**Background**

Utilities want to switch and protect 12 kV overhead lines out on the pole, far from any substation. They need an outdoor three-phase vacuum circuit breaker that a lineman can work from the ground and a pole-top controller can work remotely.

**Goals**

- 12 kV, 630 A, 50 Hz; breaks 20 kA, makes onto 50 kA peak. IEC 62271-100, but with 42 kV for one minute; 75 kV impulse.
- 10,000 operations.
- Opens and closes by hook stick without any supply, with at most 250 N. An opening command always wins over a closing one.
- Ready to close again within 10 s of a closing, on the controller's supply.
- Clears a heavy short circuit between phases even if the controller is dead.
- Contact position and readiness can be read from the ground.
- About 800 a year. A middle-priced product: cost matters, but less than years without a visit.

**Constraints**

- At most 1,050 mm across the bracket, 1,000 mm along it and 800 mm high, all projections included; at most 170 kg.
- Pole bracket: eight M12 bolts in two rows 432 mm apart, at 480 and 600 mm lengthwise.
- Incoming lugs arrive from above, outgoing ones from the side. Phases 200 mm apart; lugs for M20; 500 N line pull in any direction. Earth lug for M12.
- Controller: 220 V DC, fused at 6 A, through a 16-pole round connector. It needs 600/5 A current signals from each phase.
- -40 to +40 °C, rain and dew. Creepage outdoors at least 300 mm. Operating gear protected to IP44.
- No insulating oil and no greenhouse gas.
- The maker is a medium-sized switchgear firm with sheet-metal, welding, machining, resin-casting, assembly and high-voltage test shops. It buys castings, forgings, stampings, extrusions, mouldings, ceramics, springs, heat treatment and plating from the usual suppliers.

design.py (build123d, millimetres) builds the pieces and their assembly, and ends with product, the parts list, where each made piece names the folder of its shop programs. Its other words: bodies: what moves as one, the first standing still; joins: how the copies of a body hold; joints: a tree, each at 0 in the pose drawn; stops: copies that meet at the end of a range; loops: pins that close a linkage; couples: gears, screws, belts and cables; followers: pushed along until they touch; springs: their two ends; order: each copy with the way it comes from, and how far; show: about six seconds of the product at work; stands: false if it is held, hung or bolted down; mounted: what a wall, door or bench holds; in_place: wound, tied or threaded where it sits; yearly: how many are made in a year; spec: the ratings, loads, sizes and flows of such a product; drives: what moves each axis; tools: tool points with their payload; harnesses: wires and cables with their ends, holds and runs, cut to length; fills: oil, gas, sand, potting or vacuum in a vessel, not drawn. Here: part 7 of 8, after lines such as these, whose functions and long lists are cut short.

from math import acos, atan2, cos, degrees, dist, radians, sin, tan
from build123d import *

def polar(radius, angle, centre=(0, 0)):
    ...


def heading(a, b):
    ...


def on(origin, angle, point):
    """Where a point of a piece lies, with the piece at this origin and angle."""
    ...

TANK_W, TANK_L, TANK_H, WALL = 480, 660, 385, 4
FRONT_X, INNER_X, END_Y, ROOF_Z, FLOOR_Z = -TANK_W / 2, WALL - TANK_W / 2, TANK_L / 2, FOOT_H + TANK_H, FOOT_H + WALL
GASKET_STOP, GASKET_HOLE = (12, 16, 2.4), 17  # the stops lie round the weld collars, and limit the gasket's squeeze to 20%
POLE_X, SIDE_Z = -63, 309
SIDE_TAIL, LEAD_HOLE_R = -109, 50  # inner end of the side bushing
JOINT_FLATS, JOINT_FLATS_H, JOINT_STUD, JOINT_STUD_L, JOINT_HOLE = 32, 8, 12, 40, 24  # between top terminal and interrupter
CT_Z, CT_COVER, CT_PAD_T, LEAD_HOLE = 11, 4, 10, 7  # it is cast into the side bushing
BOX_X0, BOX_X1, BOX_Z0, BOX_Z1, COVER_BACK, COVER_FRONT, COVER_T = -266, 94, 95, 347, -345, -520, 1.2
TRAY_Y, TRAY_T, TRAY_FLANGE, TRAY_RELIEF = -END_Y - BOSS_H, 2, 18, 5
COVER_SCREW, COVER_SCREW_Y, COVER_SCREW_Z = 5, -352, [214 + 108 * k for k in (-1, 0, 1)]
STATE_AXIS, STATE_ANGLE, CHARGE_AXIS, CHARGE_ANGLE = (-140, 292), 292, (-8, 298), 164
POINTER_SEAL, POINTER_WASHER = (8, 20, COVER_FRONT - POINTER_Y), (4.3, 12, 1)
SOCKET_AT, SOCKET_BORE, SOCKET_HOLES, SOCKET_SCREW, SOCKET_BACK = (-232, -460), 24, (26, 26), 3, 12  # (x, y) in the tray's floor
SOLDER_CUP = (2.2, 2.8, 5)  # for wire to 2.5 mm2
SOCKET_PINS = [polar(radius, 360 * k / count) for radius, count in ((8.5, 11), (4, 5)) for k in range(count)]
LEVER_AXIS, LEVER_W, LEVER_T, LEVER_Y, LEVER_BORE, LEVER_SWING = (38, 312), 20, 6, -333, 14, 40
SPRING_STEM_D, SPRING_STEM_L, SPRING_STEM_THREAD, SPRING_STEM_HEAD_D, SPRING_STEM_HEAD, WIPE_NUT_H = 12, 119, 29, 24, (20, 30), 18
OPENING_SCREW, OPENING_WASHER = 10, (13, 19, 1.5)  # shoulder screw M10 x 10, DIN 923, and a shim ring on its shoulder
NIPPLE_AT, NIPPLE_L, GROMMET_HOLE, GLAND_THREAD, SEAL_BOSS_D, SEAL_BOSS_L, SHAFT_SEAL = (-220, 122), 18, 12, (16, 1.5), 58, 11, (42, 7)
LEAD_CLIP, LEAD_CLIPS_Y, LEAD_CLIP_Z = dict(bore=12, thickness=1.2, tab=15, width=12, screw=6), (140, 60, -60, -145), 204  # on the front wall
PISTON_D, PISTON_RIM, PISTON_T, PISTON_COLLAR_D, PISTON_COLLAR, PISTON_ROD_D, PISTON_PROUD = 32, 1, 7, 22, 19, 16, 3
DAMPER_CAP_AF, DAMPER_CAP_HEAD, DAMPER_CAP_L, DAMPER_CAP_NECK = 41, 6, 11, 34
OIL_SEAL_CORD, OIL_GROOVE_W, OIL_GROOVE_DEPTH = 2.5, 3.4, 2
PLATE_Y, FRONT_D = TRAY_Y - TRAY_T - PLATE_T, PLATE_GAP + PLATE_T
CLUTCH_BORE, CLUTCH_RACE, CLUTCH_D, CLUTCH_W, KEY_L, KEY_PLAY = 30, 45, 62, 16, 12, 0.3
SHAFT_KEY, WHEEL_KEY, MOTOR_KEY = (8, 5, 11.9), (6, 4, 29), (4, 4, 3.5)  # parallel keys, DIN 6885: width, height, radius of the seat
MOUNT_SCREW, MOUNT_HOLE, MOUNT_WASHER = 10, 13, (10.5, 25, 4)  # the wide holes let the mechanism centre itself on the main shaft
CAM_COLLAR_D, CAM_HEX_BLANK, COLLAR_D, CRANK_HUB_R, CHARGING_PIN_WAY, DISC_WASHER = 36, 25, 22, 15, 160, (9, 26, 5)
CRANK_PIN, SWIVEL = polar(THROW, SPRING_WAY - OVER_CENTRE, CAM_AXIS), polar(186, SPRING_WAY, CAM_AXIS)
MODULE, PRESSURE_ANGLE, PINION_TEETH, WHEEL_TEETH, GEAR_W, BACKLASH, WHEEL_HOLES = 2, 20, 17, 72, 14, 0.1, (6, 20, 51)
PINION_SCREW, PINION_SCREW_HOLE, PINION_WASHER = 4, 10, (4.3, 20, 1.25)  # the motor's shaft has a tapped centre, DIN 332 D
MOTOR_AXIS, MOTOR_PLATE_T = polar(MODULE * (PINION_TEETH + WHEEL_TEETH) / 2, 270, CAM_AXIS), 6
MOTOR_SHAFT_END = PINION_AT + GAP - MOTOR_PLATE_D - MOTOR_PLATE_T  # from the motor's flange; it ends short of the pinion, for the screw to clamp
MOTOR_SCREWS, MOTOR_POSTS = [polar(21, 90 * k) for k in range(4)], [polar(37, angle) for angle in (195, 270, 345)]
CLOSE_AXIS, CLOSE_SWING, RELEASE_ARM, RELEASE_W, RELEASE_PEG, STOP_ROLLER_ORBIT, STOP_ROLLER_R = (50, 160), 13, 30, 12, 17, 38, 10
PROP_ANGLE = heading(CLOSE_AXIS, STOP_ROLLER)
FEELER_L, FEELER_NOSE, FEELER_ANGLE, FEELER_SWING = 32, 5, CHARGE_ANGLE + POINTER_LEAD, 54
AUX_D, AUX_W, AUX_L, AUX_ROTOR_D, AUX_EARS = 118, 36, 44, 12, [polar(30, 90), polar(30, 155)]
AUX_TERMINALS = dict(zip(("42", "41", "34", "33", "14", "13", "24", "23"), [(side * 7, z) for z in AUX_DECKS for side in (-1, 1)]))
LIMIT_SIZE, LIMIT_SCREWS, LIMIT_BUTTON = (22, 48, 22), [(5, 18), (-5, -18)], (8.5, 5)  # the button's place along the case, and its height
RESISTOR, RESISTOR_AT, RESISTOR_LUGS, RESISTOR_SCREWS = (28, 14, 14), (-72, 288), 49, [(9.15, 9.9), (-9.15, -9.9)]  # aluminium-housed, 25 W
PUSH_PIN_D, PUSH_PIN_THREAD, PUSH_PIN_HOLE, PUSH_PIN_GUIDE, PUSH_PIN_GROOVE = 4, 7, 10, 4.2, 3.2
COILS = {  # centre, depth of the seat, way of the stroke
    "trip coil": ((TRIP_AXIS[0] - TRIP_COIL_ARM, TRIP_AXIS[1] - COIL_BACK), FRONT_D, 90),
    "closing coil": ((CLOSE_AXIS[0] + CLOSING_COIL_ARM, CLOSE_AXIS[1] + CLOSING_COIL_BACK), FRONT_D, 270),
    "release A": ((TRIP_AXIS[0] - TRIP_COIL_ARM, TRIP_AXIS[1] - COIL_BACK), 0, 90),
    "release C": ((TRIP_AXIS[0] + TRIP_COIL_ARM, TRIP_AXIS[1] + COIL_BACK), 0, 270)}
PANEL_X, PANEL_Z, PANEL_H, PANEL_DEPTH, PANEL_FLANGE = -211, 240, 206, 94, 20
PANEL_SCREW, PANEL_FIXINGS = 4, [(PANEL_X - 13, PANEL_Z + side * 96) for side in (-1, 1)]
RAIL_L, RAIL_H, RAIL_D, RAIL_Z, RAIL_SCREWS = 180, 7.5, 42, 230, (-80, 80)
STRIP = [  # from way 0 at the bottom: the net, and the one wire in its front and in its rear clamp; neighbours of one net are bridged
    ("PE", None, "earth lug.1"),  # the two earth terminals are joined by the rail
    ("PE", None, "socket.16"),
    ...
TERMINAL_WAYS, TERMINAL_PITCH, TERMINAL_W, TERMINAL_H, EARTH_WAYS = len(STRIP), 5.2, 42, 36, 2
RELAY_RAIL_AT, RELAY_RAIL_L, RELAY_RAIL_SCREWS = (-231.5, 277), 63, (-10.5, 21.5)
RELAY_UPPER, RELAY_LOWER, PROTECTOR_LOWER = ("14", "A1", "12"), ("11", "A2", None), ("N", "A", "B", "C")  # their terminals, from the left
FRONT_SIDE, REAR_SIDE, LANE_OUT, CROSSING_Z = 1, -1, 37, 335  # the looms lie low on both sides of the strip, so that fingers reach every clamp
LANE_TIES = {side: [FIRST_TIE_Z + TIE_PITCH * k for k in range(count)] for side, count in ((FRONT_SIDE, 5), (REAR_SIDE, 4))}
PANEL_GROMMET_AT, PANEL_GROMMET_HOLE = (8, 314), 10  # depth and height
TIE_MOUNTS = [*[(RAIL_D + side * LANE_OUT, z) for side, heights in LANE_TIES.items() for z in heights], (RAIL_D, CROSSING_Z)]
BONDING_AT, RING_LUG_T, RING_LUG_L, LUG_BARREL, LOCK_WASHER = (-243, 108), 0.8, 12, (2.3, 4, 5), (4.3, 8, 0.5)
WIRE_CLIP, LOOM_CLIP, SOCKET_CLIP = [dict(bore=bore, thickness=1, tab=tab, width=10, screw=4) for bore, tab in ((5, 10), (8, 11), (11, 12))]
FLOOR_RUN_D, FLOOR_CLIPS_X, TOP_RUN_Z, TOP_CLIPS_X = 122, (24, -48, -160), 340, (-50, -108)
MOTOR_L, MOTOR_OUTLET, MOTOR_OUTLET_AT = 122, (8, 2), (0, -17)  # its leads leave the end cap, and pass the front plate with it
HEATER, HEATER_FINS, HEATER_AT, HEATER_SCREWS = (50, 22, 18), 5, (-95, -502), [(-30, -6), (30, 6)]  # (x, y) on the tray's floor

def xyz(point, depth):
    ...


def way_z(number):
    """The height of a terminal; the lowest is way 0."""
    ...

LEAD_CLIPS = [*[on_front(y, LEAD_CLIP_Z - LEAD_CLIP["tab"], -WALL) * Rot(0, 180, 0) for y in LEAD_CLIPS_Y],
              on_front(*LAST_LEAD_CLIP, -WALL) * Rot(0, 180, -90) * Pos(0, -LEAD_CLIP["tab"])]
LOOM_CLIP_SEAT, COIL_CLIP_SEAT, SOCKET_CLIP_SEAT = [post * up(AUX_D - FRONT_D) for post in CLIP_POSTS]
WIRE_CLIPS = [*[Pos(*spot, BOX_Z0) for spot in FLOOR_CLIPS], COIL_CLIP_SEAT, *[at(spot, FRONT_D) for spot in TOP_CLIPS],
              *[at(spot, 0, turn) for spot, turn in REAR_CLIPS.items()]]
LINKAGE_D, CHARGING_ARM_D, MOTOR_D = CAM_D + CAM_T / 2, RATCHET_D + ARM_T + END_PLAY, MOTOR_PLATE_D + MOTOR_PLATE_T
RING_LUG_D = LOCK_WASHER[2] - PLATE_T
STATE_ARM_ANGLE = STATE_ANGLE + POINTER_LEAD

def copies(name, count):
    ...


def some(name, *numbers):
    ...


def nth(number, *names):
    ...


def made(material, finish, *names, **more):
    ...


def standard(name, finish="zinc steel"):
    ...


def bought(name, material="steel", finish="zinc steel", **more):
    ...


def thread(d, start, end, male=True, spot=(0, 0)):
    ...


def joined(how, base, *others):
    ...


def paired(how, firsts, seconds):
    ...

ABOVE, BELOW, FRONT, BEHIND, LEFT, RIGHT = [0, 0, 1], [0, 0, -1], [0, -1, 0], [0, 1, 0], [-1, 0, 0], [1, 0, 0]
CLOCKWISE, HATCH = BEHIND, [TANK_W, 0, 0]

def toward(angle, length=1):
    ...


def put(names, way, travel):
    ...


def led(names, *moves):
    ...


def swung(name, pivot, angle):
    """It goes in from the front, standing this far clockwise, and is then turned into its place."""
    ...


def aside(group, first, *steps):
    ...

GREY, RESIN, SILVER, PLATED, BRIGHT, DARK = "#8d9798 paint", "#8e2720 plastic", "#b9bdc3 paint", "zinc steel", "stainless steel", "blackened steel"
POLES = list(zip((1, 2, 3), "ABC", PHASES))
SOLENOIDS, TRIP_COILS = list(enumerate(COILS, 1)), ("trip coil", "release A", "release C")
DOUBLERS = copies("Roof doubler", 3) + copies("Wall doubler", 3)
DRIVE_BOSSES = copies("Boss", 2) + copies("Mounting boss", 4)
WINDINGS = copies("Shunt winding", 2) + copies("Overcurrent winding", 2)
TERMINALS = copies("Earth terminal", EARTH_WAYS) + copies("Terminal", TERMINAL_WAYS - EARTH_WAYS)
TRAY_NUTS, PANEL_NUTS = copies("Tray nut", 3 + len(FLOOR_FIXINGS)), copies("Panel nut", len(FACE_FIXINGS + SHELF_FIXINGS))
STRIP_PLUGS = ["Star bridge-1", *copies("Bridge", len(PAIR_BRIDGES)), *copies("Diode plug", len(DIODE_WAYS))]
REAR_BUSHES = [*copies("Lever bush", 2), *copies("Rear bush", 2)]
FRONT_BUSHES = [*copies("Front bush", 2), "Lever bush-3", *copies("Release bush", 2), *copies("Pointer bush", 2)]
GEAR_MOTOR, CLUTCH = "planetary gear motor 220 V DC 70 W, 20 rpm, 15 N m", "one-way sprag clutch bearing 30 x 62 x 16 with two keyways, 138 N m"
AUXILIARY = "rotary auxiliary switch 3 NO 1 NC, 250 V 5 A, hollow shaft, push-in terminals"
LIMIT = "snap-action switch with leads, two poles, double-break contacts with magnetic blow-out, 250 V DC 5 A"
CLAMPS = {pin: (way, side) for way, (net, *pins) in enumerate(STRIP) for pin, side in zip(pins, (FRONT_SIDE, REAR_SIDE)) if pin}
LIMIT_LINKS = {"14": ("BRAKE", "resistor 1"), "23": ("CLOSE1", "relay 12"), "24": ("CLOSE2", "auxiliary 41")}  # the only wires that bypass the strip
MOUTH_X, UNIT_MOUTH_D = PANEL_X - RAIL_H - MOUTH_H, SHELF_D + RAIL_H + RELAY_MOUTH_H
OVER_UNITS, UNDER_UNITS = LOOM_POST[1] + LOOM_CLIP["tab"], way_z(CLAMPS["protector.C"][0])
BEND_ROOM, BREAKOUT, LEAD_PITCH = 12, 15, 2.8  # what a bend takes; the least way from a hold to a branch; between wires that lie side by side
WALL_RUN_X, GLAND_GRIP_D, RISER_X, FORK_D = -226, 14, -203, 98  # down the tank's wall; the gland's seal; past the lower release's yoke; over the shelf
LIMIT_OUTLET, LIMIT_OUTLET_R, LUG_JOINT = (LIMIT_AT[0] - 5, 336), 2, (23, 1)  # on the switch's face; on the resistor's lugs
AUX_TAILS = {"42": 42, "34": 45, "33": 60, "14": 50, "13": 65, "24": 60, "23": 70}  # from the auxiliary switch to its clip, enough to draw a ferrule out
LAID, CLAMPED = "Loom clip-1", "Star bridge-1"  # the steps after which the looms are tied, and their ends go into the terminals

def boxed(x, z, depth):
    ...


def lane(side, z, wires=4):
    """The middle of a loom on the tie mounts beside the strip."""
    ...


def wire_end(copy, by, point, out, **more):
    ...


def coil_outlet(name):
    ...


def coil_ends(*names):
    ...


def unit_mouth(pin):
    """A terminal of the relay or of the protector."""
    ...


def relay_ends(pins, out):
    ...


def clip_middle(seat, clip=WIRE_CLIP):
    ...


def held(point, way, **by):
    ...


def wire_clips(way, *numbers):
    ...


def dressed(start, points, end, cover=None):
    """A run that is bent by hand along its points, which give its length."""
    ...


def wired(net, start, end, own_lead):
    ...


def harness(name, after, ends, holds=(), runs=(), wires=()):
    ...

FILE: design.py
def to_strip(loom, units, start, points, side, cover=None, tied=True, after=CLAMPED, **fitting):
    """Adds these units' wires to one side of the strip: from the start along the points, on from tie to tie, and each out of the loom to its clamp."""
    ways = {pin: way for pin, (way, face) in CLAMPS.items() if pin.startswith(units) and face == side}
    for pin, way in ways.items():
        clamp, level, entry = f"way {way} {'front' if side == FRONT_SIDE else 'rear'}", way_z(way), points[-1][1] if points else 0
        step, here, lead, runs = 1 if level > entry else -1, start, points, []
        for z in [z for z in LANE_TIES[side][::step] if tied and entry * step < z * step <= level * step - BREAKOUT]:
            x, z, depth = lane(side, z, sum((way_z(other) - z) * step >= BREAKOUT for other in ways.values()))
            number, askew = TIE_MOUNTS.index((depth, z)) + 1, lead and dist(lead[-1], (x, entry, depth)) > LEAD_PITCH
            loom["holds"].setdefault(f"tie {number}", held((x, z, depth), ABOVE, tie=f"Tie mount-{number}", after=LAID))
            runs.append(dressed(here, [*lead, (x, z - step * BEND_ROOM, depth)] if askew else lead, f"tie {number}", lead and cover))
            here, lead = f"tie {number}", []
        runs.append(dressed(here, [*lead, (MOUTH_X, *lane(side, level)[1:])], clamp))
        loom["runs"] += [run for run in runs if run not in loom["runs"]]
        loom["ends"][clamp] = wire_end(TERMINALS[way], "ferrule", (MOUTH_X, level, RAIL_D + side * TERMINAL_W / 2), [0, -side, 0], after=after, **fitting)
        source = pin if pin.split(".")[0] in loom["ends"] else pin.replace(".", " ") + ".1"
        loom["wires"].append(wired(STRIP[way][0], source, f"{clamp}.1", loom["ends"][source.split(".")[0]]["by"] == "lead"))
    return loom


def transformer_leads():
    """Uncut from the windings to the strip. They lie against the tank's earthed wall, and share no tie with the mechanism, which comes off over them."""
    root_x, root_z, (gland_x, gland_z) = FRONT_X - CT_Z, SIDE_Z - LEAD_HOLE_R, NIPPLE_AT
    *level_clips, (run_x, last_z, drop) = [clip_middle(seat, LEAD_CLIP) for seat in LEAD_CLIPS]
    fan, ends, runs = (MOUTH_X, *lane(FRONT_SIDE, way_z(-1))[1:]), {}, []
    holds = {**{f"clip {n}": held(point, FRONT, by=f"Lead clip-{n}") for n, point in enumerate(level_clips, 1)},
             **{f"tee {phase}": held((run_x, LEAD_CLIP_Z, PLATE_Y - y + BREAKOUT), FRONT) for n, phase, y in POLES[1:]},
             "clip 5": held((run_x, last_z, drop), BELOW, by="Lead clip-5"), "gland": held((*NIPPLE_AT, GLAND_GRIP_D), FRONT, by="Gland-1"),
             "fan": held(fan, ABOVE)}
    for (n, phase, y), joins in zip(POLES, ("clip 1", "tee B", "tee C")):
        depth, name = PLATE_Y - y, f"transformer {phase}"
        ends[name] = wire_end(f"CT winding-{n}", "lead", (root_x, root_z, depth), RIGHT,
                              pins={pin: boxed(root_x, root_z, depth + side * LEAD_PITCH / 2) for pin, side in (("S1", 1), ("S2", -1))})
        runs.append(dressed(name, [(WALL_RUN_X, root_z, depth), (WALL_RUN_X, LEAD_CLIP_Z + 2 * BEND_ROOM, depth), (run_x, LEAD_CLIP_Z, depth)],
                            joins, "sleeve"))
    stops = ["clip 1", "clip 2", "tee B", "clip 3", "clip 4", "tee C", "clip 5"]
    runs += [*[dressed(start, [(run_x, LEAD_CLIP_Z, drop)] if end == stops[-1] else [], end, "conduit 8.5") for start, end in zip(stops, stops[1:])],
             ["clip 5", 146, boxed(gland_x, gland_z, drop + 2 * BEND_ROOM), "gland"],
             dressed("gland", [(gland_x, gland_z, RAIL_D), (MOUTH_X + LEAD_PITCH, gland_z, fan[2])], "fan", "ties")]
    loom = harness("Transformer leads", "Lead clip-1", ends, holds, runs)
    return to_strip(loom, "transformer", "fan", [], FRONT_SIDE, tied=False, after="@mechanism", fitted_in_place=True)


def release_leads(phase, number, way):
    """Clipped to the rear plate before the shafts go in; the tails are threaded through the terminal panel's grommet, and then get their ferrules."""
    name, clip, (hole_depth, hole_z) = f"release {phase}", f"clip {number}", PANEL_GROMMET_AT
    (x, z, depth), (clip_x, clip_z, clip_depth) = coil_outlet(name), clip_middle(WIRE_CLIPS[number - 1])
    if way == ABOVE:
        first = dressed(name, [(RISER_X, z, depth), (RISER_X, clip_z - 2 * BREAKOUT, depth), (clip_x, clip_z - BEND_ROOM, clip_depth)], clip)
        onward = [(clip_x, hole_z, hole_depth)]
    else:
        first, onward = [name, 34, clip], [(clip_x - BEND_ROOM, clip_z, clip_depth), (PANEL_X + BEND_ROOM, hole_z, hole_depth)]
    loom = harness(f"Release {phase} leads", f"Wire clip-{number}", coil_ends(name), wire_clips(way, number), [first])
    return to_strip(loom, name, clip, [*onward, (*lane(REAR_SIDE, hole_z)[:2], hole_depth)], REAR_SIDE, fitted_in_place=True)


def socket_loom():
    """A clip on a post takes the strain off the solder cups, and carries the loom under the strip to its rear side."""
    top, (x, z, depth) = BOX_Z0 - TRAY_T + SOCKET_BACK + SOLDER_CUP[2], clip_middle(SOCKET_CLIP_SEAT, SOCKET_CLIP)
    socket = wire_end("Control socket-1", "solder", (SOCKET_AT[0], top, PLATE_Y - SOCKET_AT[1]), ABOVE,
                      pins={str(n): [*on(SOCKET_AT, 0, pin), top] for n, pin in enumerate(SOCKET_PINS, 1)})
    loom = harness("Socket loom", "Socket clip-1", {"socket": socket}, {"clip": held((x, z, depth), BEHIND, by="Socket clip-1")}, [["socket", 60, "clip"]])
    return to_strip(loom, "socket", "clip", [(x, *lane(REAR_SIDE, z)[1:])], REAR_SIDE)


def earth_wire():
    """From the tray's bonding screw to the strip, so that the earth doesn't depend on the screws of panel and rail."""
    x, z, depth = BONDING_AT[0], BONDING_AT[1] + RING_LUG_L, RING_LUG_D + LUG_BARREL[1] / 2
    loom = harness("Earth wire", "Ring lug-1", {"earth lug": wire_end("Tray nut-1", "ring M4", (x, z, depth), ABOVE, drawn="Ring lug-1")})
    return to_strip(loom, "earth lug", "earth lug", [(x, z + BEND_ROOM, depth)], REAR_SIDE)


def drive_loom():
    """Closing coil, motor and heater along the tray's floor, in glass sleeving and in front of the rods and links; trip coil and relay join at the strip."""
    motor = (*on(MOTOR_AXIS, 0, MOTOR_OUTLET_AT), MOTOR_D + MOTOR_L + MOTOR_OUTLET[1])
    heater = (HEATER_AT[0] - HEATER[0] / 2, BOX_Z0 + HEATER[2] / 3, PLATE_Y - HEATER_AT[1] - HEATER[1] / 4)
    ends = {**coil_ends("closing coil", "trip coil"), **relay_ends(RELAY_LOWER, BELOW),
            "motor": wire_end("Motor-1", "lead", motor, FRONT, row=RIGHT, pitch=LEAD_PITCH),
            "heater": wire_end("Heater-1", "lead", heater, LEFT, row=FRONT, pitch=LEAD_PITCH)}
    runs = [{"via": ["closing coil", 42, "clip 4", 98, "clip 1"], "cover": "spiral"}, dressed("clip 1", [], "clip 2", "sleeve"),
            {"via": ["motor", 74, "clip 2"], "cover": "sleeve"}, dressed("clip 2", [], "clip 3", "sleeve"), ["heater", 50, "clip 3"]]
    loom = harness("Drive loom", LAID, ends, {**wire_clips(LEFT, 1, 2, 3), **wire_clips(BELOW, 4)}, runs)
    x, z, depth = clip_middle(WIRE_CLIPS[2])
    to_strip(loom, ("heater", "motor", "closing coil"), "clip 3", [(x - 2 * BEND_ROOM, z, depth)], FRONT_SIDE, "ties")
    for pin in filter(None, RELAY_LOWER):
        points = [(unit_mouth(pin)[0], UNDER_UNITS, UNIT_MOUTH_D), lane(FRONT_SIDE, UNDER_UNITS)]
        to_strip(loom, f"relay.{pin}", f"relay {pin}", points, FRONT_SIDE)
    x, z, depth = coil_outlet("trip coil")
    return to_strip(loom, "trip coil", "trip coil", [(*lane(FRONT_SIDE, z)[:2], depth), lane(FRONT_SIDE, z)], FRONT_SIDE, "sleeve")


def switch_loom():
    """From the limit switch round its striker, along the front plate's top edge and over the relay; there it forks to both sides of the strip."""
    (limit_x, limit_z), face, lane_x = LIMIT_OUTLET, FRONT_D + LIMIT_SIZE[2], lane(FRONT_SIDE, OVER_UNITS)[0]
    low, (post_x, post_z, post_depth) = clip_middle(WIRE_CLIPS[4])[2], clip_middle(LOOM_CLIP_SEAT, LOOM_CLIP)
    leads = ["11", "12", *LIMIT_LINKS]
    lugs = [(*on(RESISTOR_AT, 0, (side * LUG_JOINT[0], LUG_JOINT[1])), FRONT_D + RESISTOR[2] / 2) for side in (1, -1)]
    ends = {"limit": wire_end("Limit switch-1", "lead", (*LIMIT_OUTLET, face), FRONT,
                              pins={pin: xyz(polar(LIMIT_OUTLET_R, 360 * k / len(leads), LIMIT_OUTLET), face) for k, pin in enumerate(leads)}),
            **{f"resistor {n}": wire_end("Brake resistor-1", "solder", lug, ABOVE) for n, lug in enumerate(lugs, 1)},
            **{f"auxiliary {pin}": wire_end("Auxiliary switch-1", "ferrule", (*on(STATE_AXIS, 0, (x, AUX_W / 2)), AUX_D + deck), ABOVE)
               for pin, (x, deck) in AUX_TERMINALS.items()}, **relay_ends(RELAY_UPPER, ABOVE)}
    holds = {**wire_clips(LEFT, 5, 6), "post": held((post_x, post_z, post_depth), LEFT, by="Loom clip-1"), "fork": held((lane_x, OVER_UNITS, FORK_D), BEHIND),
             "crossing": held((lane_x, CROSSING_Z, RAIL_D), BEHIND, tie=f"Tie mount-{len(TIE_MOUNTS)}")}
    runs = [dressed("limit", [(limit_x, limit_z, face + BREAKOUT), (limit_x - 2 * BREAKOUT, TOP_RUN_Z, face + BREAKOUT),
                              (TOP_CLIPS_X[0] + BEND_ROOM, TOP_RUN_Z, low)], "clip 5", "sleeve"),
            dressed("clip 5", [], "clip 6"), ["clip 6", 78, "post"], ["clip 6", 60, "auxiliary 41"], ["post", 42, "relay 12"],
            *[dressed(clip, [(drop, TOP_RUN_Z, low), (drop, z + 2 * BREAKOUT, depth), (x, z + BREAKOUT, depth)], f"resistor {n}")
              for (n, clip, drop), (x, z, depth) in zip(((1, "clip 5", TOP_CLIPS_X[0] - BREAKOUT), (2, "clip 6", TOP_CLIPS_X[1] + 2 * BREAKOUT)), lugs)],
            *[[f"auxiliary {pin}", length, "post"] for pin, length in AUX_TAILS.items()],
            dressed("post", [(post_x - 2 * BEND_ROOM, post_z, post_depth), (lane_x, post_z, post_depth - BEND_ROOM)], "fork", "ties"),
            *[dressed(f"relay {pin}", [(unit_mouth(pin)[0], OVER_UNITS, UNIT_MOUTH_D)], "fork") for pin in ("14", "A1")], dressed("fork", [], "crossing")]
    wires = [wired(net, f"limit.{pin}", f"{end}.1", True) for pin, (net, end) in LIMIT_LINKS.items()]
    loom, units = harness("Switch loom", LAID, ends, holds, runs, wires), ("limit", "resistor", "auxiliary", "relay.14", "relay.A1")
    to_strip(loom, units, "fork", [lane(FRONT_SIDE, OVER_UNITS)], FRONT_SIDE)
    return to_strip(loom, units, "crossing", [(MOUTH_X, *lane(REAR_SIDE, CROSSING_Z)[1:])], REAR_SIDE)


def protector_wire(pin):
    """Short and stiff: it needs no hold between its two clamps."""
    (x, z, depth), name = unit_mouth(pin), f"protector {pin}"
    loom = harness(f"Protector wire {pin}", CLAMPED, {name: wire_end("CT protector-1", "ferrule", (x, z, depth), BELOW)})
    return to_strip(loom, f"protector.{pin}", name, [(x, UNDER_UNITS, depth)], FRONT_SIDE, tied=False)


def pole_steps(n, phase):
    """Brazes one interrupter, tightens the terminal on it, casts the bushing round both and adds the drive; the braid goes onto the side bushing."""
    fixed, moving, two = n, n + 3, (2 * n - 1, 2 * n)
    return [
        aside(f"fixed end {phase}", f"Fixed stem-{n}", *[put(name, BELOW, 80) for name in nth(fixed, "End cap", "End shield", "Contact")]),
        aside(f"interrupter {phase}", f"Moving stem-{n}", put(f"Moving contact-{n}", ABOVE, 20),
              *[put(name, BELOW, 130) for name in nth(n, "Bellows shield", "Bellows") + nth(moving, "End shield", "End cap")],
              *[put(name, ABOVE, 130) for name in (f"Envelope-{moving}", *nth(fixed, "Shield ring", "Vapour shield", "Envelope"), f"@fixed end {phase}")]),
        aside(f"rod {phase}", f"Spring stem-{n}", *[put(name, ABOVE, 100) for name in nth(n, "Insulating rod", "Rod stud")],
              *[put(name, BELOW, 140) for name in nth(n, "Spring washer", "Contact spring", "Spring spool", "Snap ring")]),
        aside(f"pole {phase}", f"Top terminal-{n}", put(f"Joint stud-{n}", BELOW, 40), put(f"@interrupter {phase}", BELOW, 40),
              {"put": [f"Jacket-{n}"], "in_place": "poured"}, put(f"Top bushing-{n}", ABOVE, 360),
              *[put(name, BELOW, 400) for name in (f"Stem guide-{n}", f"@rod {phase}", f"O-ring-{n}")]),
        aside(f"transformer {phase}", f"CT core-{n}", {"put": [f"CT winding-{n}"], "in_place": "wound"}),
        aside(f"braid {phase}", f"Stem clamp-{n}", put(f"Braid-{n}", LEFT, 40), *[put(some(name, *two), LEFT, 60) for name in ("Stem washer", "Braid bolt")],
              *[put(name, BEHIND, 60) for name in nth(n, "Braid washer", "Braid nut")]),
        aside(f"side {phase}", f"Side terminal-{n}", put(f"@transformer {phase}", LEFT, 260), {"put": [f"Side bushing-{n}"], "in_place": "poured"},
              put(f"O-ring-{moving}", RIGHT, 160), put(f"Seat nut-{n}", RIGHT, 40), put(f"CT pad-{n}", LEFT, 200), put(f"@braid {phase}", RIGHT, 40))]


def frame_steps(n, y):
    """Barrier and shaft bearing on one bearer, through the hatch."""
    side = 1 if y < 0 else -1
    four = range(4 * n - 3, 4 * n + 1)
    return [led(f"Barrier-{n}", [0, 25 * side, 0], [0, 0, -25], HATCH),
            *[led(some(name, *four), [0, 35 * side, 0], [0, 0, -30], HATCH) for name in ("Barrier washer", "Barrier bolt")],
            led(f"Shaft bush-{n}", [0, 30 * side, 0], [0, 0, 120], HATCH)]


def solenoid_steps(n, name):
    """The wound bobbin goes between the yoke's legs; core and plunger follow through it from behind."""
    behind = toward(COILS[name][2] + 180)
    return aside(name, f"Coil yoke-{n}",
                 aside(f"bobbin {n}", f"Coil bobbin-{n}", {"put": [WINDINGS[n - 1]], "in_place": "wound"}), put(f"@bobbin {n}", BEHIND, 40),
                 aside(f"core {n}", f"Pole piece-{n}", put(f"Coil liner-{n}", behind, 30)), put(f"@core {n}", behind, 60), put(f"Pole clip-{n}", FRONT, 40),
                 aside(f"plunger {n}", f"Push pin-{n}", put(f"Plunger-{n}", behind, 20)), put(f"Plunger spring-{n}", behind, 60),
                 put(f"@plunger {n}", behind, 70), put(f"Push pin clip-{n}", FRONT, 40))


def mechanism_steps():
    """From the back to the front, on the tray. It is built, wired and tried on the bench, where a mandrel stands in for the main shaft."""
    return [
        aside("hand lever", "Charging shaft-1", put("Charging lever-1", BEHIND, 20), put("Lever ring-1", BELOW, 40)),
        put(copies("Clinch nut", 3), RIGHT, 10), put(some("Clinch nut", 4, 5, 6), LEFT, 10), put(TRAY_NUTS[:3], BEHIND, 10),
        put(TRAY_NUTS[3:], BELOW, 10), put(copies("Socket nut", 4), ABOVE, 10),
        put(copies("Corner seal", 2), FRONT, 30), put("@hand lever", BEHIND, 130),
        *[solenoid_steps(n, name) for n, name in SOLENOIDS],
        aside("rear plate", "Rear plate-1", put("Rear cup-1", FRONT, 20),
              put([*REAR_BUSHES, *nth(1, "Pawl post", "Latch peg"), *nth(2, "Anchor peg", "Lever peg", "Long peg")], FRONT, 20), put("Post nut-1", BEHIND, 20),
              put("@release A", FRONT, 60), put("@release C", FRONT, 60), put(some("Coil screw", 5, 6, 7, 8), FRONT, 60),
              *[put(some(name, 7, 8), FRONT, 20) for name in ("Wire clip", "Clip screw")]),
        put("@rear plate", FRONT, 130), led(copies("Pillar", 4), [0, -40, 0], [0, 0, 10], [0, -160, 0]), put(copies("Pillar nut", 4), BEHIND, 20),
        put(copies("Mounting washer", 4), FRONT, 60), put(copies("Mounting screw", 4), FRONT, 60),
        aside("wheel", "Gear wheel-1", put(nth(1, "Clutch outer ring", "Clutch inner ring"), FRONT, 20), put("Wheel key-1", FRONT, 20)),
        aside("linkage", "Roller-1", put("Roller bush-1", FRONT, 20), put("Guide link-1", BEHIND, 20), put("Guide link-2", FRONT, 20),
              put("Drive link-1", BEHIND, 20), put("Drive link-2", FRONT, 20), put("Link pin-2", FRONT, 50),
              put("Main crank-1", BELOW, 40), put("Trip latch-1", ABOVE, 40), put(["Link pin-1", "Hanger pin-1"], FRONT, 50),
              put(copies("Link clip", 6), ABOVE, 20), put("Lever peg-3", BEHIND, 20)),
        # The cam shaft is built up whole under the press: clutch and bearings each go on with the shaft's other end on the anvil
        aside("cam shaft", "Cam shaft-1", put("Shaft key-1", RIGHT, 10), put("@wheel", BEHIND, 40),
              *[put(name, FRONT, 100)
                for name in nth(1, "Roller cheek", "Cheek spacer", "Stop pin", "Stop roller", "Ratchet", "Ratchet spacer", "Cam", "Cam spacer")],
              put(nth(1, "Front bearing outer ring", "Front bearing inner ring"), FRONT, 40), put("Shim-1", BEHIND, 20),
              put(nth(1, "Bearing outer ring", "Bearing inner ring"), BEHIND, 20), put("@linkage", LEFT, 80)),
        aside("trip shaft", "Trip shaft-1", put("Trip lever-1", BEHIND, 40), put("Arm pin-1", ABOVE, 30), put("Peg-2", FRONT, 20)),
        put("@trip shaft", FRONT, 130), put("Latch axle-1", FRONT, 130), put(nth(1, "Return spring", "Lever spring", "Latch spring"), FRONT, 130),
        put("@cam shaft", FRONT, 130), put("Latch clip-1", ABOVE, 40),
        aside("motor", "Motor plate-1", put(nth(1, "Motor", "Motor shaft"), FRONT, 40), put(copies("Motor screw", 4), BEHIND, 30),
              put("Motor key-1", ABOVE, 10), *[put(name, BEHIND, 30) for name in nth(1, "Pinion", "Pinion washer", "Pinion screw")]),
        put(copies("Motor spacer", 3), FRONT, 130), put("@motor", FRONT, 130), put(copies("Motor plate screw", 3), FRONT, 170),
        aside("closing shaft", "Closing shaft-1", put("Release arm-2", BEHIND, 70), put("Arm pin-5", ABOVE, 30), put("Short peg-1", FRONT, 20),
              put("Closing prop-1", BEHIND, 50), put("Arm pin-4", toward(PROP_ANGLE + 90), 30)),
        swung("@closing shaft", CLOSE_AXIS, 22), led("Closing rod-1", [0, 0, 40], [0, -130, 0]), put("Link screw-6", FRONT, 130),
        aside("holding pawl", "Holding pawl-1", put("Short peg-2", BEHIND, 20)), put("@holding pawl", FRONT, 130), put("Pivot screw-2", FRONT, 130),
        put("Return spring-3", FRONT, 130),
        aside("charging arm", "Charging arm-1", put(["Peg-3", "Lever peg-1"], BEHIND, 20), put("Drive pawl-1", BEHIND, 30),
              put(["Pivot screw-1", "Short peg-3"], BEHIND, 30), put("Return spring-4", BEHIND, 20)),
        swung("@charging arm", LEVER_AXIS, -10), put("Charging pin-1", toward(CHARGING_PIN_WAY), 40),
        put("Crank spacer-1", FRONT, 60), put("Shim-4", FRONT, 60),
        aside("front plate", "Front plate-1", put("Front cup-1", BEHIND, 20),
              put([*FRONT_BUSHES, "Long peg-1", "Feeler stop-1", *copies("Release stop", 4)], FRONT, 20),
              put(["Anchor peg-1", *copies("Latch stop", 2)], BEHIND, 20), *[put(copies(name, 2), FRONT, 30) for name in ("Stop lock washer", "Stop bolt")],
              put(copies("Latch buffer", 2), BEHIND, 30), put(copies("Buffer clip", 2), LEFT, 20),
              put(copies("Pointer shaft", 2), FRONT, 20), put(copies("Pointer clip", 2), ABOVE, 12), put(nth(1, "State arm", "Feeler"), FRONT, 100),
              put("Pointer pin-1", toward(STATE_ARM_ANGLE + 90), 20), put("Pointer pin-2", toward(FEELER_ANGLE - 90), 20), put("Peg-1", FRONT, 20),
              put("Striker nut-1", LEFT, 20), put("Striker screw-1", LEFT, 30)),
        led("@front plate", [0, -75, 0], [0, 0, 20], [0, -100, 0]),
        *[put(copies(name, 4), FRONT, 40) for name in ("Pillar washer", "Pillar lock washer", "Pillar bolt")],
        put("Return spring-2", RIGHT, 60), put("Large clip-1", RIGHT, 30),
        put([*some("Release arm", 1, 3), "State crank-1", "Shim-2"], FRONT, 30), put("Shim-3", FRONT, 30), put("Arm pin-2", LEFT, 30),
        put("Arm pin-6", RIGHT, 30),
        put("@trip coil", FRONT, 60), put("@closing coil", FRONT, 60), put(copies("Coil screw", 4), FRONT, 60),
        put(["Trip rocker-1", "Release arm-4"], FRONT, 30), put(some("Arm pin", 3, 7), ABOVE, 30),
        led(nth(1, "State link", "Interlock bar"), [0, -60, 0], [0, 0, 20], [0, -100, 0]), put(copies("Link screw", 4), FRONT, 30),
        put("Trip rod-1", BELOW, 200), put("Link screw-5", FRONT, 30),
        aside("crank", "Crank disc-1", put("Crank pin-1", FRONT, 20)), put("@crank", FRONT, 30),
        *[put(name, FRONT, 80) for name in nth(1, "Disc washer", "Disc bolt")],
        put(nth(1, "Limit switch", "Limit button"), FRONT, 30), put(copies("Limit screw", 2), FRONT, 30), put("Feeler spring-1", FRONT, 30),
        put("Brake resistor-1", FRONT, 30), put(copies("Resistor screw", 2), FRONT, 30),
        put(copies("Standoff", 4), FRONT, 30), put(nth(1, "Auxiliary switch", "Auxiliary rotor"), FRONT, 70), put(copies("Switch screw", 2), FRONT, 60),
        aside("terminal panel", "Terminal panel-1", put(PANEL_NUTS[:-2], RIGHT, 10), put(PANEL_NUTS[-2:], BEHIND, 10),
              put(["Rail-1", *copies("Tie mount", len(TIE_MOUNTS)), "Panel grommet-1"], LEFT, 60),
              put(copies("Rail screw", 2) + copies("Tie screw", len(TIE_MOUNTS)), LEFT, 50),
              put("Relay rail-1", FRONT, 20), put(some("Rail screw", 3, 4), FRONT, 20)),
        led("@terminal panel", [-4, 0, 0], [0, -130, 0]), put(copies("Panel screw", 2), FRONT, 130),
        # The earth wire comes crimped in its lug, and the socket with its loom soldered on; the loom goes up through the hole ahead of it
        *[put(name, FRONT, 30) for name in nth(1, "Lock washer", "Ring lug", "Bonding screw")], put("Control socket-1", BELOW, 30),
        put(copies("Socket screw", 4), BELOW, 30), *[put(name, ABOVE, 20) for name in ("Standoff-5", "Socket clip-1", "Clip screw-10")],
        put("Heater-1", ABOVE, 20), put(copies("Heater screw", 2), ABOVE, 20),
        # The looms are laid and tied while the rails are empty; each clip is sprung over its loom and then screwed down
        put(copies("Wire clip", 3), ABOVE, 20), put([*some("Wire clip", 4, 5, 6), "Loom clip-1"], FRONT, 20),
        put(copies("Clip screw", 3), ABOVE, 20), put(some("Clip screw", 4, 5, 6, 9), FRONT, 20),
        *[put(name, LEFT, 70) for name in ("End stop-1", *TERMINALS, "End stop-2", "End stop-3", "Relay-1", "CT protector-1", "End stop-4")],
        put(STRIP_PLUGS, LEFT, 30),
        # The closing spring goes in discharged, held short by its keeper nuts, with the crank half a turn from where it is drawn
        aside("closing spring", "Spring eye-1", put("Eye bush-1", FRONT, 30),
              *[put(name, toward(heading(CRANK_PIN, SWIVEL)), 230)
                for name in (*nth(1, "Spring rod", "Spring seat", "Closing spring"), "Spring seat-2", "Swivel-1", *copies("Keeper nut", 2))]),
        put("@closing spring", FRONT, 180), put("Large clip-2", RIGHT, 30),
    ]


product = {
    "name": "Outdoor pole-mounted vacuum circuit breaker",
    "yearly": 800,
    "pieces": {
        **made("mild steel S235", GREY, "Tank floor", "End wall", "Drive wall", "Hatch frame", "Hatch", "Hatch rib", "Relief ring", "Foot", "Gusset",
               "Boss", "Mounting boss", "Blind boss", "Seal boss", "Wire nipple", "Plate holder", "Floor bearer", "Roof rib", "Stay",
               "Spring lug", "Bearing housing"),
        **made("structural steel S355", GREY, "Lifting hook"),
        **made("stainless steel 304", GREY, "Tank shell", "Seat ring", "Roof doubler", "Wall doubler"),
        **made("mild steel S235", PLATED, "Tray", "Rear plate", "Front plate", "Motor plate", "Trip rod", "Closing rod", "Interlock bar", "State crank",
               "State arm", "Feeler", "Trip lever", "Trip rocker", "Release arm", "Opening rod", "Opening seat", "Spring washer", "Coil yoke",
               "Terminal panel"),
        **made("structural steel S355", PLATED, "Pole crank", "Shaft lever", "Main crank", "Drive link", "Guide link", "Crank disc", "Crank pin",
               "Charging lever", "Charging shaft", "Charging arm", "Spring eye", "Roller cheek"),
        **made("free-cutting steel 11SMnPb30", PLATED, "Pillar", "Pawl post", "Spring spool", "Spring seat", "Ratchet spacer", "Cam spacer",
               "Crank spacer", "Cheek spacer", "Pole piece", "Plunger", "Damper body", "Rear cup", "Front cup"),
        **made("alloy steel 42CrMo4", PLATED, "Main shaft", "Latch axle", "Latch stop", "Closing shaft"),

        **made("steel C45", PLATED, "Spring stem", "Rod stud", "Trunnion", "Spring rod", "Swivel", "Disc washer"),
        **made("alloy steel 42CrMo4", DARK, "Cam shaft", "Trip shaft", "Link pin", "Hanger pin", "Stop pin", "Gear wheel", "Pinion"),
        **made("case-hardening steel 16MnCr5", DARK, "Cam", "Ratchet", "Drive pawl", "Holding pawl", "Trip latch", "Closing prop", "Roller", "Stop roller",
               "Damper lever", "Damper piston"),
        **made("stainless steel 304", BRIGHT, "Cover", "Cover roof", "Nameplate", "Rating plate", "Pointer shaft", "Push pin", "Plunger spring", "Earth pad"),
        **made("stainless steel 304", BRIGHT, "Lever ring", set=True),  # bent shut in its eye
        **made("stainless steel 304L", BRIGHT, "End cap", "End shield", "Bellows shield", "Vapour shield"),
        **made("stainless steel 316L", BRIGHT, "Bellows"),
        **made("aluminium 5052-H32", "#1f8560 paint", "State plate"),
        **made("aluminium 5052-H32", "#f5c400 paint", "Warning plate"),
        **made("aluminium 5052-H32", "#dd9d16 paint", "Pointer"),
        **made("aluminium 6061-T6", "aluminium", "Stem cap"),
        **made("brass C260", "brass", "State link", "Coil liner"),
        **made("brass C360", "brass", "Damper cap"),
        **made("aluminium A356", SILVER, "Clamp flange", "Ring housing"),
        **made("cast epoxy", RESIN, "Top bushing", "Side bushing", "Insulating rod"),
        **made("copper ETP", "copper", "Top terminal", "Side terminal", "Stem clamp"),
        **made("copper OFHC", "copper", "Fixed stem", "Moving stem", "Shield ring"),
        **made("copper-chromium contact", "copper", "Contact", "Moving contact"),
        **made("ceramic Al2O3", "white plastic", "Envelope"),
        **made("PA6-GF30", "black plastic", "Stem guide"),
        **made("cast polyurethane", "light grey plastic", "Jacket"),
        **made("GPO-3 laminate", "#b5483a plastic", "Barrier"),
        **made("rubber EPDM", "black rubber", "Hatch gasket"),
        **made("foam", "black rubber", "CT pad", "Roof seal", "Corner seal", "Boss gasket", "Nipple gasket"),
        **made("grain-oriented electrical steel", "dark blue paint", "CT core"),
        **made("copper winding", "copper", "CT winding", "Shunt winding", "Overcurrent winding"),
        **made("PBT-GF30 V0", "black plastic", "Coil bobbin"),
        **made("spring steel", DARK, "Contact spring", "Opening spring", "Closing spring", "Return spring", "Lever spring", "Latch spring", "Damper spring",
               "Feeler spring"),
        **{f"{colour} cap": {"folder": "terminal_cap", "material": "silicone", "finish": f"{shade} plastic"}
           for colour, shade in (("Yellow", "#e2a112"), ("Green", "#127a45"), ("Red", "#ea2428"))},
        **{f"{use} washer": standard(f"ISO7089 M{d}", BRIGHT)
           for use, d in (("Hatch", 8), ("Clamp", 8), ("Damper", 8), ("Roof", 10), ("Front", 10), ("Earth", 12))},
        "Barrier washer": standard("ISO7089 M6"),
        "Pillar washer": standard("ISO7089 M8"),
        "Opening washer": bought("shim ring DIN 988 {} x {} x {}".format(*OPENING_WASHER)),
        "Mounting washer": bought("thick washer DIN 7349 {} x {} x {}".format(*MOUNT_WASHER)),
        "Pointer washer": bought("large washer ISO 7093 {} x {} x {}".format(*POINTER_WASHER), "stainless steel 304", BRIGHT),
        "Pinion washer": bought("wide washer DIN 522 {} x {} x {}".format(*PINION_WASHER)),
        "Earth lock washer": bought("conical washer DIN 6796 13 x 29 x 3", "stainless steel 304", BRIGHT),
        "Stem washer": bought("conical washer DIN 6796 8.4 x 18 x 2", "spring steel"),
        "Braid washer": bought("conical contact washer NF E 25-511 21 x 40 x 3.2", "spring steel"),
        **{f"{use} lock washer": bought("spring lock washer DIN 127 M8", "stainless steel 304", BRIGHT)
           for use in ("Clamp", "Damper", "Pillar", "Stop")},
        "Terminal washer": standard("ISO7089 M20", "brass"),
        "Terminal nut": standard("ISO4035 M20", "brass"),
        "Terminal lock nut": standard("ISO4035 M20", "brass"),
        "Seat nut": standard("ISO4035 M20", "brass"),
        "Braid nut": standard("ISO4035 M20", "brass"),
        "Hatch nut": standard("ISO4032 M8", BRIGHT),
        "Clamp nut": standard("ISO4032 M8", BRIGHT),
        "Dome nut": standard("DIN1587 M10", "chrome"),
        "Clip nut": standard("ISO4032 M6", BRIGHT),
        "Damper nut": standard("ISO4032 M8", BRIGHT),
        "Pillar nut": standard("ISO4032 M10", BRIGHT),
        "Wipe nut": bought("high hexagon nut DIN 6330 M12", threads=[thread(SPRING_STEM_D, 0, WIPE_NUT_H, male=False)]),
        "Wipe lock nut": standard("ISO4035 M12"),
        "Keeper nut": standard("ISO4035 M12"),
        "Post nut": standard("ISO4032 M8", BRIGHT),
        "Striker nut": standard("ISO4032 M4"),
        **{f"{use} nut": standard(f"CLINCH M{d}")
           for use, d in (("Clinch", COVER_SCREW), ("Tray", PANEL_SCREW), ("Panel", PANEL_SCREW), ("Socket", SOCKET_SCREW))},
        "Earth bolt": standard("ISO4017 M12x25", BRIGHT),
        "Front bolt": standard("ISO4017 M10x16", BRIGHT),
        "Barrier bolt": standard("ISO4017 M6x12"),
        "Stop bolt": standard("ISO4017 M8x20"),
        "Braid bolt": standard("ISO4017 M8x20"),
        "Pinch bolt": standard("ISO4017 M8x35"),
        "Pillar bolt": standard("ISO4017 M8x20"),
        "Disc bolt": standard("ISO10642 M8x20"),
        "Mounting screw": standard("ISO4762 M10x25"),
        "Motor plate screw": standard("ISO4762 M6x35"),
        "Motor screw": standard("ISO10642 M5x12"),
        "Pinion screw": standard("ISO7380 M4x10"),
        **{f"{use} screw": standard(f"ISO7045 {size}", BRIGHT)
           for use, size in (("Nameplate", "M3x6"), ("Cover", "M5x6"), ("Pointer", "M4x8"), ("Socket", "M3x6"))},
        **{f"{use} screw": standard(f"ISO7045 {size}")
           for use, size in (("Coil", "M4x10"), ("Switch", "M4x8"), ("Limit", "M3x30"), ("Striker", "M4x20"), ("Resistor", "M3x8"))},
        **{f"{use} screw": standard("ISO7045 M4x6") for use in ("Panel", "Rail", "Tie", "Clip", "Heater", "Bonding")},
        **{name: bought(f"slotted spring pin ISO 8752 {size}", "spring steel", DARK)
           for name, size in (("Hub pin", "8x45"), ("Charging pin", "6x30"), ("Feeler stop", "6x16"), ("Arm pin", "3x20"), ("Release stop", "6x16"),
                              ("State crank pin", "4x30"), ("Pointer pin", "3x16"), ("Keeper pin", "6x30"))},
        **{f"{use} clip": standard(f"DIN6799 {groove}", DARK)
           for use, groove in (("Large", 12), ("Latch", 10), ("Link", 8), ("Pole", 8), ("Buffer", 8), ("Pointer", 6), ("Push pin", PUSH_PIN_GROOVE))},
        "Rivet": standard("RIVET 2.5x2.2", "copper"),
        "O-ring": {**standard("ORING 122x5", "black rubber"), "material": "rubber EPDM"},
        **{name: {**standard(f"ORING {bore}x{OIL_SEAL_CORD}", "black rubber"), "material": "rubber NBR"}
           for name, bore in (("Cap seal", DAMPER_CAP_NECK), ("Rod seal", PISTON_ROD_D))},
        "Gland": standard("GLAND M16", "grey plastic"),
        **{f"Bearing {race} ring": bought("sealed ball bearing 6004-2RS C3, 20 x 42 x 12", finish="steel") for race in ("outer", "inner")},
        **{f"Front bearing {race} ring": bought("cylindrical roller bearing NUP 204, 20 x 47 x 14", finish="steel") for race in ("outer", "inner")},
        **{f"{use} stud": bought(f"weld stud ISO 13918 M{d} x {length}", "stainless steel 304", BRIGHT, threads=[thread(d, length, 1)])
           for use, d, length in (("Hatch", 8, 18), ("Roof", 10, 12), ("Clip", 6, 10), ("Damper", 8, 18))},
        **{f"{use} stud": bought(f"weld bolt DIN 34817 M8 x {length}", "stainless steel 304", BRIGHT, threads=[thread(8, length, WALL)])
           for use, length in (("Clamp", 40), ("Housing", 45))},
        "Joint stud": bought("stud DIN 976 M12 x 40, A2-70", "stainless steel 304", BRIGHT, threads=[thread(JOINT_STUD, 0, JOINT_STUD_L)]),
        "Snap ring": bought("round-wire snap ring DIN 7993 A 12", "spring steel", DARK),
        "Opening screw": bought("shoulder screw DIN 923 M10 x 10", threads=[thread(OPENING_SCREW, 0, -13.5)]),
        "Pivot screw": bought("shoulder screw DIN 923 M6 x 8", threads=[thread(6, 0, -9)]),
        "Link screw": bought("shoulder screw DIN 923 M5 x 3", threads=[thread(5, 0, -7)]),
        **{name: bought(f"grooved spring anchor pin with neck 4 x {length}")
           for name, length in (("Short peg", 18), ("Peg", 30), ("Anchor peg", 35), ("Long peg", 50))},
        **{name: bought(f"grooved spring anchor pin with neck 6 x {length}") for name, length in (("Lever peg", 35), ("Latch peg", 45))},
        "Shim": bought("shim ring DIN 988 20 x 26 x 1"),
        "Motor spacer": bought("spacer sleeve 6.4 x 12 x 22"),
        "Standoff": bought("hexagon spacer M4 x 28, male and female", threads=[thread(4, 0, -7), thread(4, AUX_D - FRONT_D, AUX_D - FRONT_D - 9, male=False)]),
        **{f"{use} bush": bought(f"wrapped PTFE-lined bush {size}", "phosphor bronze", "bronze")
           for use, size in (("Shaft", "30 x 34 x 20"), ("Front", "20 x 23 x 8"), ("Eye", "16 x 18 x 20"), ("Lever", "16 x 18 x 8"), ("Release", "12 x 14 x 8"),
                             ("Rear", "10 x 12 x 8"), ("Roller", "10 x 12 x 12"), ("Pointer", "8 x 10 x 8"))},
        **{f"{use} key": bought(f"parallel key DIN 6885 {form} {width} x {height} x {length}", finish="steel")
           for use, form, (width, height, seat), length in (("Motor", "A", MOTOR_KEY, KEY_L), ("Shaft", "B", SHAFT_KEY, CLUTCH_W),
                                                            ("Wheel", "B", WHEEL_KEY, GEAR_W))},
        "Pointer seal": bought("sealing washer {} x {} x {}".format(*POINTER_SEAL), "rubber EPDM", "black rubber"),
        "Latch buffer": bought("elastomer spring ISO 10069 25 x 10.5 x 20, 90 Shore A", "polyurethane rubber", "red plastic"),
        "Pull ring": bought("split ring 55, hardened and brass-plated", "spring steel", "brass"),
        "Grommet": bought("sleeved grommet 8 x 12 x 16", "rubber EPDM", "black rubber"),
        "Lead clip": bought("P-clip 12, for M6", "PA6", "white plastic"),
        "Shaft seal": bought("lip seal 30 x 42 x 7", "rubber NBR", "black rubber"),
        "Desiccant": bought("desiccant cartridge 70 x 60 with stud M10", "aluminium", "aluminium", grams=220, threads=[thread(10, 0, -10)]),
        "Gasket stop": bought("spacer ring {} x {} x {}".format(*GASKET_STOP), "stainless steel 304", BRIGHT),
        "Bursting disc": bought("bursting disc DN80, 0.5 bar, with EPDM gaskets", "stainless steel 316L", BRIGHT, grams=60),
        "Filling valve": bought("filling valve M10 with bonded seal and cap", "stainless steel 304", BRIGHT, threads=[thread(10, 0, -9)]),
        "Braid": bought("flexible copper braid 280 mm2, 630 A, pressed ends", "copper", "copper"),
        "Clutch inner ring": bought(CLUTCH, finish="steel"),
        "Clutch outer ring": bought(CLUTCH, finish="steel"),
        "Motor": bought(GEAR_MOTOR, finish="black paint", grams=1150, threads=[thread(5, 0, 10, False, spot) for spot in MOTOR_SCREWS]),
        "Motor shaft": bought(GEAR_MOTOR, finish="steel", grams=50,
                              threads=[thread(PINION_SCREW, MOTOR_SHAFT_END, MOTOR_SHAFT_END + PINION_SCREW_HOLE, male=False)]),
        "Auxiliary switch": bought(AUXILIARY, "PA6", "dark grey plastic", grams=80),
        "Auxiliary rotor": bought(AUXILIARY, "PA6", "white plastic", grams=5),
        "Limit switch": bought(LIMIT, "PA6", "black plastic", grams=60),
        "Limit button": bought(LIMIT, "PA6", "red plastic", grams=0.2),
        "Brake resistor": bought("aluminium-housed wire-wound resistor 68 ohm 25 W", "aluminium", "brass", grams=14),
        "Rail": bought(f"hat rail 35 x 7.5, {RAIL_L} long"),
        "Relay rail": bought(f"hat rail 35 x 7.5, {RELAY_RAIL_L} long"),
        "Diode plug": bought("component plug with diode 1N4007, 2 poles, for the bridge shaft", "PA6", "grey plastic", grams=3),
        "Terminal": bought("terminal block 2.5 mm2, 500 V, two bridge shafts, for hat rail", "PA6", "grey plastic", grams=9),
        "Earth terminal": bought("earth terminal block 2.5 mm2, for hat rail", "PA6", "green plastic", grams=13),
        "Star bridge": bought("plug-in bridge, 5 poles", "copper", "red plastic", grams=4),
        "Bridge": bought("plug-in bridge, 2 poles", "copper", "red plastic", grams=2),
        "Tie mount": bought("cable tie saddle, for M4 and ties to 4.8", "PA6", "white plastic"),
        "Panel grommet": bought("open grommet 7 x 10 x 5.5", "rubber EPDM", "black rubber"),
        **{f"{use} clip": bought("P-clip {bore}, for M{screw}".format(**clip), "PA6", "white plastic")
           for use, clip in (("Wire", WIRE_CLIP), ("Loom", LOOM_CLIP), ("Socket", SOCKET_CLIP))},
        "Heater": bought("PTC anti-condensation heater 220 V 10 W with thermostat 45 C and thermal fuse", "aluminium", "aluminium", grams=45),
        "End stop": bought("end stop 5 mm, for hat rail", "PA6", "grey plastic"),
        "Lock washer": bought("serrated lock washer DIN 6798 M4", "spring steel"),
        "Ring lug": bought("ring lug DIN 46234 4 - 2.5", "copper", "tin"),
        "Relay": bought("anti-pumping relay 220 V DC, one changeover contact, for hat rail", "PA6", "white plastic", grams=60),
        "CT protector": bought("three-phase open-circuit protector for 5 A current transformers, self-powered, for hat rail", "PA6", "grey plastic", grams=90),
        "Control socket": bought("16-pole panel socket 250 V 10 A, IP67, solder cups 2.5 mm2, with screw cap", "aluminium", BRIGHT, grams=60),
    },
    "bodies": {
        "frame": [],
        "main": [*nth(1, "Main shaft", "Main crank", "State crank", "State crank pin", "Shaft lever", "Damper lever"), *copies("Pole crank", 3),
                 *copies("Hub pin", 10), "Crank spacer-1", "Shim-4", *nth(1, "Opening screw", "Opening washer"), *some("Link screw", 1, 3)],
        **{f"trunnion {phase}": [f"Trunnion-{n}"] for n, phase, y in POLES},
        **{f"contact {phase}": [*nth(n, "Moving stem", "Bellows shield", "Rod stud", "Insulating rod", "Spring stem", "Spring washer", "Wipe nut",
                                     "Wipe lock nut", "Snap ring", "Stem clamp", "Stem cap", "Moving contact"),
                                *[name for k in (2 * n - 1, 2 * n) for name in nth(k, "Braid bolt", "Pinch bolt") + some("Stem washer", k, k + 6)]]
           for n, phase, y in POLES},
        **{f"wipe {phase}": [f"Spring spool-{n}"] for n, phase, y in POLES},
        "opening rod": nth(1, "Opening rod", "Opening seat", "Keeper pin"),
        "damper": ["Damper piston-1"],
        "drive link": [*copies("Drive link", 2), *copies("Link pin", 2), *copies("Link clip", 4), *nth(1, "Roller", "Roller bush")],
        "guide link": [*copies("Guide link", 2), "Hanger pin-1", *some("Link clip", 5, 6)],
        "latch": ["Trip latch-1", "Lever peg-3"],
        "trip": [*nth(1, "Trip shaft", "Trip lever", "Trip rocker", "Release arm"), *copies("Arm pin", 3), "Peg-2", "Link screw-5"],
        "trip rod": nth(1, "Trip rod", "Pull ring"),
        "close": [*nth(1, "Closing shaft", "Closing prop", "Short peg"), *some("Release arm", 2, 3, 4), *some("Arm pin", 4, 5, 6, 7),
                  *some("Link screw", 4, 6)],
        "closing rod": ["Closing rod-1", "Pull ring-2"],
        "cam": [*nth(1, "Cam shaft", "Clutch inner ring", "Ratchet", "Ratchet spacer", "Cam", "Cam spacer", "Stop roller", "Crank disc", "Disc washer",
                     "Disc bolt", "Crank pin", "Shaft key", "Bearing inner ring", "Front bearing inner ring", "Roller cheek", "Cheek spacer", "Stop pin"),
                *copies("Shim", 3), "Large clip-2"],
        "swivel": ["Swivel-1", "Spring seat-2"],
        "spring rod": nth(1, "Spring eye", "Eye bush", "Spring rod", "Spring seat") + copies("Keeper nut", 2),
        "gear": nth(1, "Gear wheel", "Clutch outer ring", "Wheel key"),
        "motor": nth(1, "Motor shaft", "Motor key", "Pinion", "Pinion washer", "Pinion screw"),
        "lever": [*nth(1, "Charging lever", "Charging shaft", "Charging arm", "Charging pin", "Pivot screw", "Large clip", "Lever peg"), "Peg-3"],
        "lever ring": ["Lever ring-1"],
        "drive pawl": ["Drive pawl-1", "Short peg-3"],
        "holding pawl": ["Holding pawl-1", "Short peg-2"],
        "interlock": ["Interlock bar-1"],
        "state link": ["State link-1"],
        "state pointer": [*nth(1, "Pointer shaft", "Pointer", "Pointer washer", "Pointer screw", "Pointer clip", "Pointer pin", "State arm",
                               "Auxiliary rotor"), "Link screw-2"],
        "feeler": [*nth(2, "Pointer shaft", "Pointer", "Pointer washer", "Pointer screw", "Pointer clip", "Pointer pin"), "Peg-1",
                   *nth(1, "Feeler", "Striker screw", "Striker nut")],
        "limit button": ["Limit button-1"],
        **{name: nth(n, "Plunger", "Push pin", "Push pin clip") for n, name in SOLENOIDS},
    },
    "joins": [
        # MIG seams, with 309L wire at the shell, tight where they close the tank; the cover by TIG
        # Hatch and damper studs by drawn arc; roof and clip studs by short cycle, which leaves no collar
        *joined("weld", "Tank shell-1", *nth(1, "Tank floor", "End wall", "Drive wall", "Hatch frame"), *copies("Roof rib", 4), *copies("Seat ring", 6),
                *copies("Floor bearer", 4), "Plate holder-1", *copies("Blind boss", 2), *copies("Roof stud", 4), *copies("Clip stud", 5), *DOUBLERS),
        *paired("weld", copies("Clamp stud", 12) + copies("Housing stud", 12), [plate for plate in DOUBLERS for corner in range(4)]),
        *paired("weld", 2 * copies("Roof doubler", 3), some("Roof rib", 1, 2, 3, 2, 3, 4)),
        *paired("weld", 2 * copies("Stay", 2), some("Floor bearer", 2, 3) + some("Roof rib", 2, 3)),
        *joined("weld", "Tank floor-1", *nth(1, "End wall", "Drive wall", "Hatch frame"), *copies("Foot", 2), *copies("Gusset", 4),
                *copies("Floor bearer", 4), "Boss-3", *copies("Damper stud", 2)),
        *joined("weld", "Drive wall-1", *nth(1, "Hatch frame", "Seal boss", "Wire nipple"), *DRIVE_BOSSES, *some("Lifting hook", 1, 3)),
        *joined("weld", "End wall-1", "Hatch frame-1", *some("Lifting hook", 2, 4)),
        *joined("weld", "Hatch frame-1", *copies("Hatch stud", 16), *copies("Floor bearer", 4), *copies("Roof rib", 4)),
        *joined("weld", "Hatch-1", *copies("Hatch rib", 2), *copies("Hatch stud", 22)[16:], "Boss-4"),
        *paired("weld", [*copies("Gusset", 4), "Earth pad-1"], [*some("Foot", 1, 1, 2, 2), "Gusset-1"]),
        *paired("weld", copies("Bearing housing", 4), copies("Floor bearer", 4)),
        *paired("weld", nth(1, "Spring lug", "Cover roof", "Charging lever", "Crank pin"),
                ["Floor bearer-3", *nth(1, "Cover", "Charging shaft", "Crank disc")]),
        *paired("overmould", 2 * copies("Top bushing", 3) + copies("Side bushing", 3), copies("Jacket", 3) + copies("Fixed stem", 3) + copies("CT winding", 3)),
        *paired("overmould", copies("Top bushing", 3) + copies("Side bushing", 3) + 2 * copies("Insulating rod", 3),
                copies("Top terminal", 3) + copies("Side terminal", 3) + copies("Spring stem", 3) + copies("Rod stud", 3)),
        # An interrupter's fixed end is brazed first, upside down, with a filler that melts higher; then the bottle is brazed shut upright, in a vacuum
        *paired("braze", copies("Contact", 3) + copies("Moving contact", 3), copies("Fixed stem", 3) + copies("Moving stem", 3)),
        *paired("braze", copies("End shield", 6) + copies("Envelope", 6) + copies("Fixed stem", 3) + copies("Bellows", 3), 3 * copies("End cap", 6)),
        *paired("braze", copies("Envelope", 6) + copies("Vapour shield", 3), 3 * copies("Shield ring", 3)),
        *paired("braze", copies("Bellows shield", 3), copies("Moving stem", 3)),
        *paired("glue", copies("Stem guide", 3) + copies("CT winding", 3), some("End cap", 4, 5, 6) + copies("CT core", 3)),
        # The poured jacket bonds to the primed interrupter
        *[join for n, phase, y in POLES
          for join in joined("glue", f"Jacket-{n}", f"Fixed stem-{n}", *some("Envelope", n, n + 3), *some("End cap", n, n + 3))],
        *paired("clamp", copies("Stem clamp", 3), copies("Moving stem", 3)),
        *paired("glue", nth(1, "Roof seal", "Boss gasket", "Nipple gasket") + copies("Corner seal", 2),
                nth(1, "Cover roof", "Seal boss", "Wire nipple", "Tray", "Tray")),
        # Caps, grommets, rod seal and bridges go in by hand; bushes, pegs and spring pins come oversize and are drawn as they sit
        *paired("press", nth(1, "Yellow cap", "Green cap", "Red cap") + nth(2, "Yellow cap", "Green cap", "Red cap"),
                copies("Top terminal", 3) + copies("Side terminal", 3)),
        *paired("press", copies("Shaft bush", 4), copies("Bearing housing", 4)),
        *paired("press", nth(1, "Grommet", "Shaft seal", "Rod seal", "Eye bush", "Clutch outer ring", "Charging pin"),
                nth(1, "Wire nipple", "Seal boss", "Damper cap", "Spring eye", "Gear wheel", "Charging shaft")),
        *joined("press", "Main shaft-1", *copies("Hub pin", 10), "State crank pin-1"),
        *paired("press", copies("Hub pin", 10), [hub for hub in (*copies("Pole crank", 3), *nth(1, "Shaft lever", "Damper lever")) for _ in range(2)]),
        *joined("press", "Cam shaft-1", *nth(1, "Bearing inner ring", "Front bearing inner ring", "Clutch inner ring", "Crank disc")),
        *joined("glue", "Gear wheel-1", "Wheel key-1"),  # retaining compound keeps it in its open keyway
        *joined("press", "Roller-1", "Roller bush-1"),
        *joined("press", "Tray-1", *copies("Clinch nut", 6), *TRAY_NUTS, *copies("Socket nut", 4)),
        *joined("press", "Terminal panel-1", *PANEL_NUTS),
        *joined("press", "Opening rod-1", "Keeper pin-1"),
        *paired("snap", copies("Snap ring", 3), copies("Spring stem", 3)),
